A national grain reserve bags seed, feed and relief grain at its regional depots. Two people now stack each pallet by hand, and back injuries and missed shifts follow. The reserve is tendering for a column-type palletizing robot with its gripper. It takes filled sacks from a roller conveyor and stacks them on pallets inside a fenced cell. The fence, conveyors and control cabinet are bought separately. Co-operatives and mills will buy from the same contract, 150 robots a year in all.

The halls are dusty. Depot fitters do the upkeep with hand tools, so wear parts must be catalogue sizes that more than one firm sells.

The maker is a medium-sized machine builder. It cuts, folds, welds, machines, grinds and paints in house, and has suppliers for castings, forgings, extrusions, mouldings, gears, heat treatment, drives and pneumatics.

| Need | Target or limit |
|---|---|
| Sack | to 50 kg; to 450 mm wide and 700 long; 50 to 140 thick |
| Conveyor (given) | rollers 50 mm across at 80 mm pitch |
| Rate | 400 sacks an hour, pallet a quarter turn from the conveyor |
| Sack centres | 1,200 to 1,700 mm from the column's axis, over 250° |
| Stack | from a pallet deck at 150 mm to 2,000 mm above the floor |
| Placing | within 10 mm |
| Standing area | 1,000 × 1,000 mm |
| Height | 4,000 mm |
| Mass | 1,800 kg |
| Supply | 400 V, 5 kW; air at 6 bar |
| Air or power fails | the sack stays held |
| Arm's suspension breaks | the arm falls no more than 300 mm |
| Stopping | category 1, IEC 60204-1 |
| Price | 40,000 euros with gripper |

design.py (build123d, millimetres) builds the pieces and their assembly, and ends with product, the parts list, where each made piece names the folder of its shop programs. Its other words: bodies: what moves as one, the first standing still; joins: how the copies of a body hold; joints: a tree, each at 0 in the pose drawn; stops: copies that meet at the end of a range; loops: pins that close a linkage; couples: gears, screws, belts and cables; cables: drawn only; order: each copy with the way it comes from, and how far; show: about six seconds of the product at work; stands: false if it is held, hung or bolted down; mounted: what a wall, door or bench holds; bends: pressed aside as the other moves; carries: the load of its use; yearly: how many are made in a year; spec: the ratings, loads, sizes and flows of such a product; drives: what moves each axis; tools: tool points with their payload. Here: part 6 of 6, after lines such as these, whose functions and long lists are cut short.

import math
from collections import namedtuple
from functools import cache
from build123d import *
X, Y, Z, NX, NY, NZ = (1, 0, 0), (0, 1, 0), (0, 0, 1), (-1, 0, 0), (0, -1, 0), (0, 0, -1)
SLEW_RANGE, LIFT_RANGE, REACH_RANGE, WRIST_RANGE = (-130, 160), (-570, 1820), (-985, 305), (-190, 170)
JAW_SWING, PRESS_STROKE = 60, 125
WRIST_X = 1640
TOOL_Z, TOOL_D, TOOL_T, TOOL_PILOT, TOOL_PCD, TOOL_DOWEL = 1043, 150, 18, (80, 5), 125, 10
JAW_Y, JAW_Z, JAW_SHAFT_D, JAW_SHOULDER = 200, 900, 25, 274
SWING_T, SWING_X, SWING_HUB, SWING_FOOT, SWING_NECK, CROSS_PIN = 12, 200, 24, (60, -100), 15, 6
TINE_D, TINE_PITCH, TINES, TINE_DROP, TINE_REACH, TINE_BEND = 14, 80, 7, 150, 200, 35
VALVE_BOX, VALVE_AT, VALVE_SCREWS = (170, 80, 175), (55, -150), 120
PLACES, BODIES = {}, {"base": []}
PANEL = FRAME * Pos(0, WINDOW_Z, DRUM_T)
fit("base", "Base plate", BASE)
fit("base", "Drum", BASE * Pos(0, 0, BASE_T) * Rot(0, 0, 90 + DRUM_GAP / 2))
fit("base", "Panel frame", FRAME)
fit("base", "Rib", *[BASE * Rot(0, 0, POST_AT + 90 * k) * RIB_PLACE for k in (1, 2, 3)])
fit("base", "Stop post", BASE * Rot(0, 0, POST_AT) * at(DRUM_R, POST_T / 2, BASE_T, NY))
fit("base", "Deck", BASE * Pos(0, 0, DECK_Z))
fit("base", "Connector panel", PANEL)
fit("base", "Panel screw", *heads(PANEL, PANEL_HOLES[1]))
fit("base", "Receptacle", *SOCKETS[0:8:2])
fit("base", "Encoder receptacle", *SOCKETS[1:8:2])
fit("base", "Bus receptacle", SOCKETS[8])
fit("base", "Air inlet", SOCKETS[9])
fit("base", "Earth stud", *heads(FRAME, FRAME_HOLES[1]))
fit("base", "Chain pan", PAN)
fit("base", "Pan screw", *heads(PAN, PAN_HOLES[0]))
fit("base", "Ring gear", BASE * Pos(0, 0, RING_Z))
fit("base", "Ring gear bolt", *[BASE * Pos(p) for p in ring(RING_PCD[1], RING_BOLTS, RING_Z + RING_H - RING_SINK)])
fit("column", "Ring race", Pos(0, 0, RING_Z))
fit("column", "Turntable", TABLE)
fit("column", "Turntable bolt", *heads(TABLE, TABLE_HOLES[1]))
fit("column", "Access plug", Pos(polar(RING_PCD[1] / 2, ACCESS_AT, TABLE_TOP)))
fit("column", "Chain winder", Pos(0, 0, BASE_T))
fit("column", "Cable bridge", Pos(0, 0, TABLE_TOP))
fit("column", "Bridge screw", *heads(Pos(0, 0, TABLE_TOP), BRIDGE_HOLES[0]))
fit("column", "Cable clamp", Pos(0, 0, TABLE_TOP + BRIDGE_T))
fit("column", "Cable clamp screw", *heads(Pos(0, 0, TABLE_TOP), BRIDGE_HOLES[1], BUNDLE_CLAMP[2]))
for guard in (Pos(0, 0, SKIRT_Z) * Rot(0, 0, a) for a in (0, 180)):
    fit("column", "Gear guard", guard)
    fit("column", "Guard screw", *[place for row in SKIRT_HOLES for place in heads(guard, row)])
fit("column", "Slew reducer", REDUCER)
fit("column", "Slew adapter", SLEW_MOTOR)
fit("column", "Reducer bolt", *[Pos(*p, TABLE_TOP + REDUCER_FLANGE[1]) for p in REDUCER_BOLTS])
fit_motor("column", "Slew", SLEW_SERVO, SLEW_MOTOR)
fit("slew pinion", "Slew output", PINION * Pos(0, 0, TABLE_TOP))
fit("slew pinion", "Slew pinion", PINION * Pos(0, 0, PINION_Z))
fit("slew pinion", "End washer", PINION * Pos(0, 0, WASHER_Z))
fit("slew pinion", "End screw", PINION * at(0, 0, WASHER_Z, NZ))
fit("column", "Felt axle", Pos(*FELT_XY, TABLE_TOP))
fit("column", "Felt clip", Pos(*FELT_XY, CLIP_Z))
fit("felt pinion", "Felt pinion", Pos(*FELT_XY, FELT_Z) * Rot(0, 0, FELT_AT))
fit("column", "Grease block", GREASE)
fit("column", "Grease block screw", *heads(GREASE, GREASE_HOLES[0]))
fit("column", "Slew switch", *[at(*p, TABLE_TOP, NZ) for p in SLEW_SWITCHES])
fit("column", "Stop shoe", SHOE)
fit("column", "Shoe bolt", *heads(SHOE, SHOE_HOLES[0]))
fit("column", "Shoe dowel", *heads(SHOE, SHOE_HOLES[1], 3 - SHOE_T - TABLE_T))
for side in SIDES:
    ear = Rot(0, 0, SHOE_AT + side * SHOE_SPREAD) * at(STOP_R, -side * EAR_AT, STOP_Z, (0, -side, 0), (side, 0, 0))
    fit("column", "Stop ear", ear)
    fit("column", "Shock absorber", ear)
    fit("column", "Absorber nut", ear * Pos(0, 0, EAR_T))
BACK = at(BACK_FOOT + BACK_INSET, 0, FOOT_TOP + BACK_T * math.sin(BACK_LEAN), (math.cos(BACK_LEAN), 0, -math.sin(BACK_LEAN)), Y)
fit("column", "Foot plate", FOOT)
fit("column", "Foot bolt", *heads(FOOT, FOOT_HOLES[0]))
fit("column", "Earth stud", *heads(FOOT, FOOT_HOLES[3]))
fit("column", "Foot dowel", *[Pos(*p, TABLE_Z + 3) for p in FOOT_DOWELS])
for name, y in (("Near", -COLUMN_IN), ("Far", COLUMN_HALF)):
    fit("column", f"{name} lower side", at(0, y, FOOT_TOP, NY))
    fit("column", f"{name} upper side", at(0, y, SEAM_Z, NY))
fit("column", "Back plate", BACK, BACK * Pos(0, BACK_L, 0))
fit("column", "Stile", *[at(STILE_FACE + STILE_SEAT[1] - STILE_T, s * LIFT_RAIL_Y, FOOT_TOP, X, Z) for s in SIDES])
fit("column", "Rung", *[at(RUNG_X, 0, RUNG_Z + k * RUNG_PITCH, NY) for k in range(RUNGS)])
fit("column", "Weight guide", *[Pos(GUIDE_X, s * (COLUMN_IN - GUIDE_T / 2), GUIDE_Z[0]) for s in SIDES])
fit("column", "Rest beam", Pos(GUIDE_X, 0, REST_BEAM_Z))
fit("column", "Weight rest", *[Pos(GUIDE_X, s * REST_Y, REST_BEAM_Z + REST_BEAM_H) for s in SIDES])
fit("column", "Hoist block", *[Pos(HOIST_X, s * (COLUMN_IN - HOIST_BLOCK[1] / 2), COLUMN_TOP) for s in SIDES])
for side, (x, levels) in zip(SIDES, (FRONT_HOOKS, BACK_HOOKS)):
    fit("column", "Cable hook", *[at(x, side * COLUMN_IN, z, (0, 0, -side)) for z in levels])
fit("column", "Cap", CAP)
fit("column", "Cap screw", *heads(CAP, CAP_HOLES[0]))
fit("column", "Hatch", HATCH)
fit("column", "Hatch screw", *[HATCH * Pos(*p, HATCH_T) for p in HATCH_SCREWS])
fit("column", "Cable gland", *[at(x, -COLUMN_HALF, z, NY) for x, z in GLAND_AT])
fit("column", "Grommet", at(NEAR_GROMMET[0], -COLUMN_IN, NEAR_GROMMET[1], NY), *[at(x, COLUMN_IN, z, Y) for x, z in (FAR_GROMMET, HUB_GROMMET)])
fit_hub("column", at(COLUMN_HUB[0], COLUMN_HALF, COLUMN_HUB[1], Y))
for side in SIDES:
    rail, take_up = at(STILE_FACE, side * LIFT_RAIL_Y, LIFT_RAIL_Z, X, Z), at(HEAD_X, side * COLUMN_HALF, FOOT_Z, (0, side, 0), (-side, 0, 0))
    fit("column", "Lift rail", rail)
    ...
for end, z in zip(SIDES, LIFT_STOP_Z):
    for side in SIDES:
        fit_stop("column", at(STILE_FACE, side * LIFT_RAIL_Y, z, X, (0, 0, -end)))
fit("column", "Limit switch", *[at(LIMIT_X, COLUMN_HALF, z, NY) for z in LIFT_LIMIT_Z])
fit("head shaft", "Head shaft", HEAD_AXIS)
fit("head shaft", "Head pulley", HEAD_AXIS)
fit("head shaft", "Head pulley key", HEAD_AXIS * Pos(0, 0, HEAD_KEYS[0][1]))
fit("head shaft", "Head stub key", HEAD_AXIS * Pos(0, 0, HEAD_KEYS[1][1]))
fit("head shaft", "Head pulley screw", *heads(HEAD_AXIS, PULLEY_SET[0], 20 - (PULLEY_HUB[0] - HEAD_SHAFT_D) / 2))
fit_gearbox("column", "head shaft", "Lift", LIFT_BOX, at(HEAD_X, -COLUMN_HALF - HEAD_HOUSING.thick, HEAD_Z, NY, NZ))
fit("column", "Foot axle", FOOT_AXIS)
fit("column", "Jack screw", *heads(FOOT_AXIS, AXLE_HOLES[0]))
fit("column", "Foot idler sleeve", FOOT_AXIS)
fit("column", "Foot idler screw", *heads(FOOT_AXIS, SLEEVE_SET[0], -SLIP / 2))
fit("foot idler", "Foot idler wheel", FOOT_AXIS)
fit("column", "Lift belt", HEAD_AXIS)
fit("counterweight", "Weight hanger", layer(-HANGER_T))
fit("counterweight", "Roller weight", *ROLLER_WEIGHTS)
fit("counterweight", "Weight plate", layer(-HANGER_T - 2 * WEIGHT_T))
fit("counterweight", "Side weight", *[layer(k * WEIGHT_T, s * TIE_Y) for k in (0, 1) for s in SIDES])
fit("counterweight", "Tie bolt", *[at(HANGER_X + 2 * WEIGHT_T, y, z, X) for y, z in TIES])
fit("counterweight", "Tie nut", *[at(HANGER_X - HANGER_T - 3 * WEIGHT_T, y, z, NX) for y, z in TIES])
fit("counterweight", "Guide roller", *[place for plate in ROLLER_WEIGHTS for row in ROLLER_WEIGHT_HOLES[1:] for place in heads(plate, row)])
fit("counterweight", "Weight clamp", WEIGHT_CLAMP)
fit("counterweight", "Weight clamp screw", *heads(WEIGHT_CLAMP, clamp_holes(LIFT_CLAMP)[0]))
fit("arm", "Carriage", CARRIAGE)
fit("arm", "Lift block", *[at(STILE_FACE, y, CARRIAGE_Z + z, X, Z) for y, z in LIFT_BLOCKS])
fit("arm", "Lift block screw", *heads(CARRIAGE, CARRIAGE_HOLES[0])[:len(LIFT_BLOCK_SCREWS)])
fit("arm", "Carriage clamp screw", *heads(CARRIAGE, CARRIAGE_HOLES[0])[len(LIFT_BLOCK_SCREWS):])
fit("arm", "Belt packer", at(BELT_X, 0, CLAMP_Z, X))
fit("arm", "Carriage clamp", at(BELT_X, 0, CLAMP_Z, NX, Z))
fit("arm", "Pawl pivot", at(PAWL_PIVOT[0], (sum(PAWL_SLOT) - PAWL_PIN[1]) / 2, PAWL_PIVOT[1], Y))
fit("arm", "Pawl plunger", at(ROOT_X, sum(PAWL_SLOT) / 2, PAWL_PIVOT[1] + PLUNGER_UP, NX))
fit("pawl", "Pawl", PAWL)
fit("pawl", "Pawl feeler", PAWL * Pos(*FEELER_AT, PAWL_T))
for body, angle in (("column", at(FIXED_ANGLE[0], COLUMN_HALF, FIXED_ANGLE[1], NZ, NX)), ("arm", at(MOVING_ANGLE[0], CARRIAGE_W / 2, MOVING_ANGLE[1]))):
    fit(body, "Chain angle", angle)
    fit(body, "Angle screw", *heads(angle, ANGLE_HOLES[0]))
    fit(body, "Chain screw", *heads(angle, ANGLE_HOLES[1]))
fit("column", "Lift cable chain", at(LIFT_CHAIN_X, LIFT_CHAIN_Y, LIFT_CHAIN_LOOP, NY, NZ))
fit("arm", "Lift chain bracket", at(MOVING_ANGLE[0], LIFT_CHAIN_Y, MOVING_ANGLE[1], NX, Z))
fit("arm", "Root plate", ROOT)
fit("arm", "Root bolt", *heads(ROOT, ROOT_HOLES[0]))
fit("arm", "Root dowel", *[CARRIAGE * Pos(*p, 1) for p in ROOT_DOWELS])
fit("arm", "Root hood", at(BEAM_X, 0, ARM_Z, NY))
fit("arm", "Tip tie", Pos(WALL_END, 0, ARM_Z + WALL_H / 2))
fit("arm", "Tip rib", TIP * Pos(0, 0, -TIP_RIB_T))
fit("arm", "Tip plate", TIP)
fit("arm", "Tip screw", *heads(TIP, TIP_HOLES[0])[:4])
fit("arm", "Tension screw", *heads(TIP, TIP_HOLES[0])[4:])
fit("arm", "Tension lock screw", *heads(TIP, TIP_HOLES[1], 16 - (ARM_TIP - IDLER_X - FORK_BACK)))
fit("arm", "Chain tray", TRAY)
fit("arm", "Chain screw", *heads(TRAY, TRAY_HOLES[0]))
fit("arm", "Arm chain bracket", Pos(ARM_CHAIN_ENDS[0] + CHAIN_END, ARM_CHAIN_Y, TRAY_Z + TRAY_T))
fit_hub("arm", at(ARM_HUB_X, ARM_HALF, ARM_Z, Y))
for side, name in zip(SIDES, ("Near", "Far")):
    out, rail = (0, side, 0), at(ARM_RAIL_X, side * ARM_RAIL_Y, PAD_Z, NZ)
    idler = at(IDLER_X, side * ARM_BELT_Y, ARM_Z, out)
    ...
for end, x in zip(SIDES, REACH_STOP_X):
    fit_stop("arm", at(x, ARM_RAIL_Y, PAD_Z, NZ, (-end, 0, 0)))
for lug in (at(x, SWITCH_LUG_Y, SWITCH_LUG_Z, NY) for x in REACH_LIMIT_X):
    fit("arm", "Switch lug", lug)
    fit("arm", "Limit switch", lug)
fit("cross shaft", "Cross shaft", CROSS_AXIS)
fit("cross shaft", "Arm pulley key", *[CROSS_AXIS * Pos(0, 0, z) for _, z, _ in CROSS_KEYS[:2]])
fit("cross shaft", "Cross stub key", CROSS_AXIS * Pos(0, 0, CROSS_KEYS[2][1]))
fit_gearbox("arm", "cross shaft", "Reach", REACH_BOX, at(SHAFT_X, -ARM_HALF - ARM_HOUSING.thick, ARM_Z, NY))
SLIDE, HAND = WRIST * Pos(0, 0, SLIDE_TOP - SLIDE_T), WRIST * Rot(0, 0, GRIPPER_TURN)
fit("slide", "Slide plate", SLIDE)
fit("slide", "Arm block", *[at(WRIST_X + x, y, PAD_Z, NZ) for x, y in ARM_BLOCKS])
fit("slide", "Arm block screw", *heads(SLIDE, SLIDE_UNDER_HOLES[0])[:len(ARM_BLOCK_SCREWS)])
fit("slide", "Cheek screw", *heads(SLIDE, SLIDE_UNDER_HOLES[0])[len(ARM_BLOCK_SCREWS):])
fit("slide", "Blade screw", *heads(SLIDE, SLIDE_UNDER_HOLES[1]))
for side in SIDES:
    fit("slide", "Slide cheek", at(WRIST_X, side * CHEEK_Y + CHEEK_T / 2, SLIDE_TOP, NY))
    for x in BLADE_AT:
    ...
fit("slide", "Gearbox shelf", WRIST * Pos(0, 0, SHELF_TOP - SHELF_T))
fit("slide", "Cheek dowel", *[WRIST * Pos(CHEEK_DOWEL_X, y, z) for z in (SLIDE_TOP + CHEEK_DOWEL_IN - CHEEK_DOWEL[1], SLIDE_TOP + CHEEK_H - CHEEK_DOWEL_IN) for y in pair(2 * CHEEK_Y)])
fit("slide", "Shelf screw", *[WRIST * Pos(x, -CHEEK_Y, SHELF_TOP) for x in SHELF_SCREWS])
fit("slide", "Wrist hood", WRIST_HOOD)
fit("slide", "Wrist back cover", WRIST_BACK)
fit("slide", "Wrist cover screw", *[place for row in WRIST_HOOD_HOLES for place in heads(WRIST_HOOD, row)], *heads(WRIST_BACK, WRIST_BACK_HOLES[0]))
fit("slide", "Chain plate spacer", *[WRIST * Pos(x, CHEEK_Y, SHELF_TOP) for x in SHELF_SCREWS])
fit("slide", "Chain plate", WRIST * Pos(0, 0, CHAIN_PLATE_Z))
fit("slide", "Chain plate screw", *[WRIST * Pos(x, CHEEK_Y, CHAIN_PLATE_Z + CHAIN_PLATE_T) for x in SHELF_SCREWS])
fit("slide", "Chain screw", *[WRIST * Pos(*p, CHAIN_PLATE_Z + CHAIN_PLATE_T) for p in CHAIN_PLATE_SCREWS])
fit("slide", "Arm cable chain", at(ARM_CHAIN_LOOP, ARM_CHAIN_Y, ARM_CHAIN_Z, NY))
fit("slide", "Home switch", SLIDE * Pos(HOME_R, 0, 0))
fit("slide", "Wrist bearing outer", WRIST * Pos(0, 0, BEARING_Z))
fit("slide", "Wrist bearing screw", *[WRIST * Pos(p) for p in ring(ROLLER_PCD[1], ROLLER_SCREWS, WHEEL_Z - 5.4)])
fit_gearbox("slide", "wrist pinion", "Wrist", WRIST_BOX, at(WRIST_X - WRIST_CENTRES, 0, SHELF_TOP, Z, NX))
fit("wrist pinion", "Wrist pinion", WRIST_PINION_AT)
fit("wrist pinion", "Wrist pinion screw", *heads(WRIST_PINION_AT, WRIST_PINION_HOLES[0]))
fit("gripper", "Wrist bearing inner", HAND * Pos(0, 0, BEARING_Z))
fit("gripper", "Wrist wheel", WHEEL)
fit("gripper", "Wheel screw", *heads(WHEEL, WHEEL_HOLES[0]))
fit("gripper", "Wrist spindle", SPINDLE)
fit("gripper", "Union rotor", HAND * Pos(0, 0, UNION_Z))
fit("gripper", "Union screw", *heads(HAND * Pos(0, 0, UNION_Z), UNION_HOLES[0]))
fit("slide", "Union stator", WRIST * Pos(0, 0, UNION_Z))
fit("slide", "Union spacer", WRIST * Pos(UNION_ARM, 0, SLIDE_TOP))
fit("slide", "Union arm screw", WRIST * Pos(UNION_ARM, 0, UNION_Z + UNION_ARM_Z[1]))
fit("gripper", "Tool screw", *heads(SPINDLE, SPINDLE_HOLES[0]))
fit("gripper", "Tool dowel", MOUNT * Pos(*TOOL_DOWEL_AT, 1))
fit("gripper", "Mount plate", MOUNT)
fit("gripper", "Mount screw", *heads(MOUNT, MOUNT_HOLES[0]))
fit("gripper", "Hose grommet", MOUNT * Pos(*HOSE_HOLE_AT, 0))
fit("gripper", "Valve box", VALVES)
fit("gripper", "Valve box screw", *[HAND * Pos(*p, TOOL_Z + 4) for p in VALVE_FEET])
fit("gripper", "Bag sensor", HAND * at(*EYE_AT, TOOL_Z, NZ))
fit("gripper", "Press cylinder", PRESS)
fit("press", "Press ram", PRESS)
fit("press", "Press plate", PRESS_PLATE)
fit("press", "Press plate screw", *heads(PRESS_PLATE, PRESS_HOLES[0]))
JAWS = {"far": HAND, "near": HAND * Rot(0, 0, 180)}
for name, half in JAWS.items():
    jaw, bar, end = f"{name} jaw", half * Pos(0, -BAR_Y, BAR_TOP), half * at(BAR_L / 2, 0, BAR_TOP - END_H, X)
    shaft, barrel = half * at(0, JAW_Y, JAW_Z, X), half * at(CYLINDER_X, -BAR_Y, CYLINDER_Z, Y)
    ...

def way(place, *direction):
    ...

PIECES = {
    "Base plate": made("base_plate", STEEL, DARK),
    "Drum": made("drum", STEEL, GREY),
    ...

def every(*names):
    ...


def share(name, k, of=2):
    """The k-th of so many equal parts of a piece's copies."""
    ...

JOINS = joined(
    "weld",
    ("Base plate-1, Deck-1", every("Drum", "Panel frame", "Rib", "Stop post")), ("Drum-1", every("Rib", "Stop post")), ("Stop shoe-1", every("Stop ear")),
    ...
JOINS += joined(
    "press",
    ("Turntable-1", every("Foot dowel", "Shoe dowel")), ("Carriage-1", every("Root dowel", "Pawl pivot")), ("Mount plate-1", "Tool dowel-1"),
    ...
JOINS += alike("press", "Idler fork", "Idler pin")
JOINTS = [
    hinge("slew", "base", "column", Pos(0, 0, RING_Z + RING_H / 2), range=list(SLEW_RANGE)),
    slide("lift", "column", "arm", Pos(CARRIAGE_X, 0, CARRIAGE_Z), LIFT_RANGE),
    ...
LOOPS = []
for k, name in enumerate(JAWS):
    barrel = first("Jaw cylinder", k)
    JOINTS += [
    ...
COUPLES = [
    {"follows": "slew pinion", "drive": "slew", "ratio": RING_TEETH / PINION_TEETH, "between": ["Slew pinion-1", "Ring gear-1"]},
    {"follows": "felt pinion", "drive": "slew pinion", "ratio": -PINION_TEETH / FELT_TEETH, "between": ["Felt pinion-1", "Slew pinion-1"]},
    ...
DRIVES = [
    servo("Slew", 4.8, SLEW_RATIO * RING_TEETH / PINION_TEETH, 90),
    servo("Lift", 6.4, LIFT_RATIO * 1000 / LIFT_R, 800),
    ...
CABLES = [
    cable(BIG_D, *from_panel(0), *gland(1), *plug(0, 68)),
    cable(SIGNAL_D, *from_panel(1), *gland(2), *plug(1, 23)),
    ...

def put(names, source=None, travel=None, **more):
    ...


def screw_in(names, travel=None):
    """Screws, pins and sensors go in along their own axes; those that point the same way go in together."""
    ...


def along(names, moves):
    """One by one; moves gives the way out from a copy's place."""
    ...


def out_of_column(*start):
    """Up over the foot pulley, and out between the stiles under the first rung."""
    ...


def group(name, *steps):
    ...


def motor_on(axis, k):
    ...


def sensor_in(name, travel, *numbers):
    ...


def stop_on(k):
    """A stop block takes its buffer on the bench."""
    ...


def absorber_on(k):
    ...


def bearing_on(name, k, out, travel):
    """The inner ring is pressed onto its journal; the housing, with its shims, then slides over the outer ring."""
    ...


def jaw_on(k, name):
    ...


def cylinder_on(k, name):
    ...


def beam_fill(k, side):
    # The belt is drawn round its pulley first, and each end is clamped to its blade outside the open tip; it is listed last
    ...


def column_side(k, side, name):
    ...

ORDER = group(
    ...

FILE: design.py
    group("panel", put("Connector panel"), screw_in("Receptacle, Encoder receptacle, Bus receptacle, Air inlet", 15)), put("@panel", way(PANEL, 0, 0, 1), 100), screw_in("Panel screw", 20),
    put("Ring gear, Ring race", Z, 80), screw_in("Ring gear bolt"),
    group("table", put("Turntable"), screw_in("Felt axle", 70), put("Felt pinion", NZ, 40), put("Felt clip", NX, 90), put("Foot dowel, Shoe dowel", Z, 30)),
    put("@table", Z, 300), screw_in("Turntable bolt"), screw_in("Access plug", 20), sensor_in("Slew switch", 70, 1, 2), put("Grease block", Z, 20), screw_in("Grease block screw", 40),
    put("Cable bridge", Z, 40), screw_in("Bridge screw", 20), put("Cable clamp", Z, 15), screw_in("Cable clamp screw", 45),
    group("slew drive", put("Slew reducer, Slew adapter, Slew output, Slew input"), put("Slew pinion", NZ, 55), put("End washer", NZ, 15), screw_in("End screw", 35)),
    put("@slew drive", Z, 80), screw_in("Reducer bolt", 230),
    put("Gear guard-1", Z, 70), put("Gear guard-2", Z, 70), screw_in("Guard screw", 13),
    group("shoe", put("Stop shoe"), put("Stop ear", NZ, 20), absorber_on(0), absorber_on(1)), put("@shoe", Z, 90), screw_in("Shoe bolt"),
    group("ladder", put("Stile"), put("Rung", NX, 50)),
    column_side(1, -1, "Near"), column_side(2, 1, "Far"),
    group(
        "column weldment", put("Foot plate"), put("@ladder", Z, 30), put("@near side", NY, 50), put("Rest beam", Y, 20), put("Weight rest", Z, 20), put("@far side", Y, 50),
        put("Back plate-1", way(BACK, 0, 0, -1), 50), put("Back plate-2", way(BACK, 0, 0, -1), 50),
    ),
    put("@column weldment", Z, 40), screw_in("Foot bolt"), along("Earth stud-2", out_of_column((0, 0, 60))),
    put("Sensor hub-1", Y, 20), screw_in(share("Hub screw", 0), 25), screw_in("Cable gland", 15), put("Grommet-1", NY, 20), put("Grommet-2, Grommet-3", Y, 20),
    put("Lift rail", X, 60), screw_in("Lift rail screw"), put("Lift block", Z, 2330), *map(stop_on, range(4)), sensor_in("Limit switch", 15, 1, 2),
    put("Foot idler wheel, Foot idler sleeve", path=[[0, 0, 20], [220, 0, 0]]), put("Foot axle", Y, 410), screw_in("Foot idler screw", 15),
    put("Take-up plate-1", NY, 20), put("Take-up plate-2", Y, 20), screw_in("Take-up washer", 10), screw_in("Take-up screw", 28), along("Jack screw", lambda p: [(0, 0, 345), (0, -p.Y / 2, 0), (600, 0, 0)]),
    group(
        "weight", put("Weight hanger"), put("Roller weight-1", NX, 20), put("Weight plate", NX, 20), put("Roller weight-2", NX, 20), put(share("Side weight", 0), X, 20), put(share("Side weight", 1), X, 20),
        screw_in("Tie bolt", 255), screw_in("Tie nut", 30), screw_in("Guide roller", 25),
    ),
    put("@weight", Z, 1250),  # on a hoist, by its eye bolt, until its belt is clamped
    put("Head pulley", Z, 240),
    group("keyed head shaft", put("Head shaft"), put("Head pulley key", NZ, 15)),
    put("@keyed head shaft", NY, 420), screw_in("Head pulley screw", 30),
    bearing_on("Head", 1, NY, 160), bearing_on("Head", 2, Y, 160), screw_in("Head housing screw", 35),
    put("Head stub key", NZ, 15), put("Lift gearbox, Lift output, Lift input", NY, 135), screw_in("Lift gearbox bolt", 155), motor_on("Lift", 1),
    put("Lift belt", in_place="threaded"), put("Weight clamp", path=[[20, 0, 0], [0, 0, 560], [0, 90, 0], [-120, 0, 0], [0, 0, 600]]), screw_in("Weight clamp screw", 45),
    put("Carriage clamp", NX, 12), put("Belt packer", X, 30),
    group("carriage", put("Carriage"), put("Root dowel", X, 25), screw_in("Pawl plunger", 30), put("Pawl", NZ, 100), screw_in("Pawl pivot", 90), screw_in("Pawl feeler", 20)),
    put("@carriage", X, 80), screw_in("Lift block screw, Carriage clamp screw"),
    put(["Chain angle-1", "Chain angle-2"], Y, 20), screw_in("Angle screw", 15), put("Lift cable chain, Lift chain bracket", Y, 100), screw_in(every("Chain screw")[:4], 10),
    group(
        "arm weldment", put("Root plate"), put("Near beam, Far beam", X, 20), put("Rail pad", NZ, 20), put("Inner wall-1", NZ, 190), put("Inner wall-2", NZ, 190), put("Root hood", Z, 190),
        put("Tip tie", Z, 20), put("Tip rib", X, 30), put("Chain tray", Y, 20), put("Switch lug", NZ, 20),
    ),
    group("keyed cross shaft", put("Cross shaft"), put("Arm pulley key", X, 10)),
    group("wrist drive", put("Wrist gearbox, Wrist output, Wrist input"), put("Wrist pinion", NZ, 50), screw_in("Wrist pinion screw", 12), motor_on("Wrist", 3)),
    group(
        "slide unit", put("Slide plate"), put("Home switch", NZ, 45), put("Wrist bearing outer, Wrist bearing inner", Z, 30), screw_in("Wrist bearing screw", 30), put("Wrist spindle", NZ, 30),
        put("Wrist wheel", Z, 20), screw_in("Wheel screw", 65), put("Union spacer", Z, 20), put("Union rotor, Union stator", Z, 70), screw_in("Union screw", 100), screw_in("Union arm screw", 85),
        screw_in(share("Cheek dowel", 0), 15), put("Slide cheek", Z, 20), screw_in("Cheek screw", 35), put("Gearbox shelf", Z, 20), screw_in(share("Cheek dowel", 1), 25), screw_in("Shelf screw", 30),
        put("Wrist hood", X, 20), put("Wrist back cover", NX, 20), screw_in("Wrist cover screw", 15),
    ),
    group(
        "arm unit", put("@arm weldment"), put("Arm rail", NZ, 30), screw_in("Arm rail screw", 35), put("@keyed cross shaft", NY, 420),
        beam_fill(1, -1), beam_fill(2, 1), put("Tip plate", X, 20), screw_in("Tip screw, Tension screw, Tension lock screw", 40),
        put("Cross stub key", X, 10), put("Reach gearbox, Reach output, Reach input", NY, 95), screw_in("Reach gearbox bolt", 125), motor_on("Reach", 2),
        put("@slide unit", NZ, 230), screw_in("Arm block screw, Blade screw", 35), put("@wrist drive", Z, 220), screw_in("Wrist gearbox bolt", 115), stop_on(4), stop_on(5), sensor_in("Limit switch", 15, 3, 4),
        put("Sensor hub-2", Y, 20), screw_in(share("Hub screw", 1), 25), put("Arm cable chain, Arm chain bracket", Z, 200), put("Chain plate spacer", Z, 20), put("Chain plate", Z, 20), screw_in("Chain plate screw", 95),
        screw_in(every("Chain screw")[4:], 10),
    ),
    put("@arm unit", X, 60), screw_in("Root bolt", 35),
    group(
        "gripper unit", put("Mount plate"), put("Tool dowel", Z, 20), put("Hose grommet", Z, 25), put("Frame bar", NZ, 20), put("Press cylinder, Press ram", NZ, 60), screw_in("Mount screw", 30),
        put("Cylinder lug", NZ, 20), screw_in("Lug screw", 80), [put(f"End plate-{k + 1}", way(half, 1, 0, 0), 20) for k, half in enumerate(JAWS.values())], screw_in("End plate screw", 35),
        [step for k, name in enumerate(JAWS) for step in cylinder_on(k, name)], put("Press plate", NZ, 30), screw_in("Press plate screw", 15),
        [step for k, name in enumerate(JAWS) for step in jaw_on(k, name)], put("Rod end washer", Z, 150), screw_in("Rod end bolt", 43), put("Bag sensor", Z, 45),
    ),
    put("@gripper unit", NZ, 60), along("Tool screw", lambda p: [(0, 0, 45), (8 * (p.X - WRIST_X), 8 * p.Y, 0)]),
    put("Valve box", Z, 20), along("Valve box screw", lambda p: [(0, 0, 50), way(HAND, math.copysign(400, p.X - WRIST_X - VALVE_AT[0]), 0, 0)]),
    put("Hatch", NY, 10), screw_in("Hatch screw", 12), motor_on("Slew", 0), put("Cap", Z, 40), screw_in("Cap screw", 15),
)["steps"]

OPEN, SHUT = {f"{name} jaw": JAW_SWING for name in JAWS}, {f"{name} jaw": 0 for name in JAWS}

product = {
    "name": "Four-axis column bag palletizer",
    "yearly": 150,
    "pieces": PIECES,
    "bodies": BODIES,
    "joins": JOINS,
    "joints": JOINTS,
    "loops": LOOPS,
    "couples": COUPLES,
    "bends": [["Lift belt-1", "Pawl feeler-1"]],  # once the belt is slack
    "stops": [{"joint": joint, "at": end, "between": [mover, f"Buffer-{k + j}"]} for joint, limits, mover, k in (("lift", LIFT_RANGE, "Carriage-1", 2), ("reach", REACH_RANGE, "Slide plate-1", 5)) for j, end in enumerate(limits)],
    "drives": DRIVES,
    "tools": [{"on": "Mount plate-1", "at": [WRIST_X, 0, JAW_Z + SWING_FOOT[1] - TINE_DROP + 70], "payload_kg": 50}],  # a bag; 100 kg with the gripper
    "cables": CABLES,
    "order": ORDER,
    "show": [
        {"move": OPEN | {"lift": 200}, "seconds": 0.6},
        {"move": {"lift": 0}, "seconds": 0.6},
        {"move": SHUT | {"press": 30}, "seconds": 0.5},
        {"move": {"lift": 900, "slew": -45, "reach": -300}, "seconds": 1.7},
        {"move": {"lift": 700, "slew": -85, "reach": 150, "wrist": 90}, "seconds": 1.4},
        {"move": OPEN | {"press": 0}, "seconds": 0.5},
        {"move": SHUT | {"lift": 0, "slew": 0, "reach": 0, "wrist": 0}, "seconds": 2},
    ],
    "carries": [{"on": every("Tine"), "newtons": 500}],
    # It is anchored to the floor, and works behind the cell's fence: belts and pulleys have no guards of their own.
    "stands": False,
    "mounted": ["Base plate-1"],
    "spec": {"grams": 1600000, "volts": 400, "watts": 5000, "mates": [["Wrist spindle-1", f"PCD {TOOL_PCD}"]]},
}
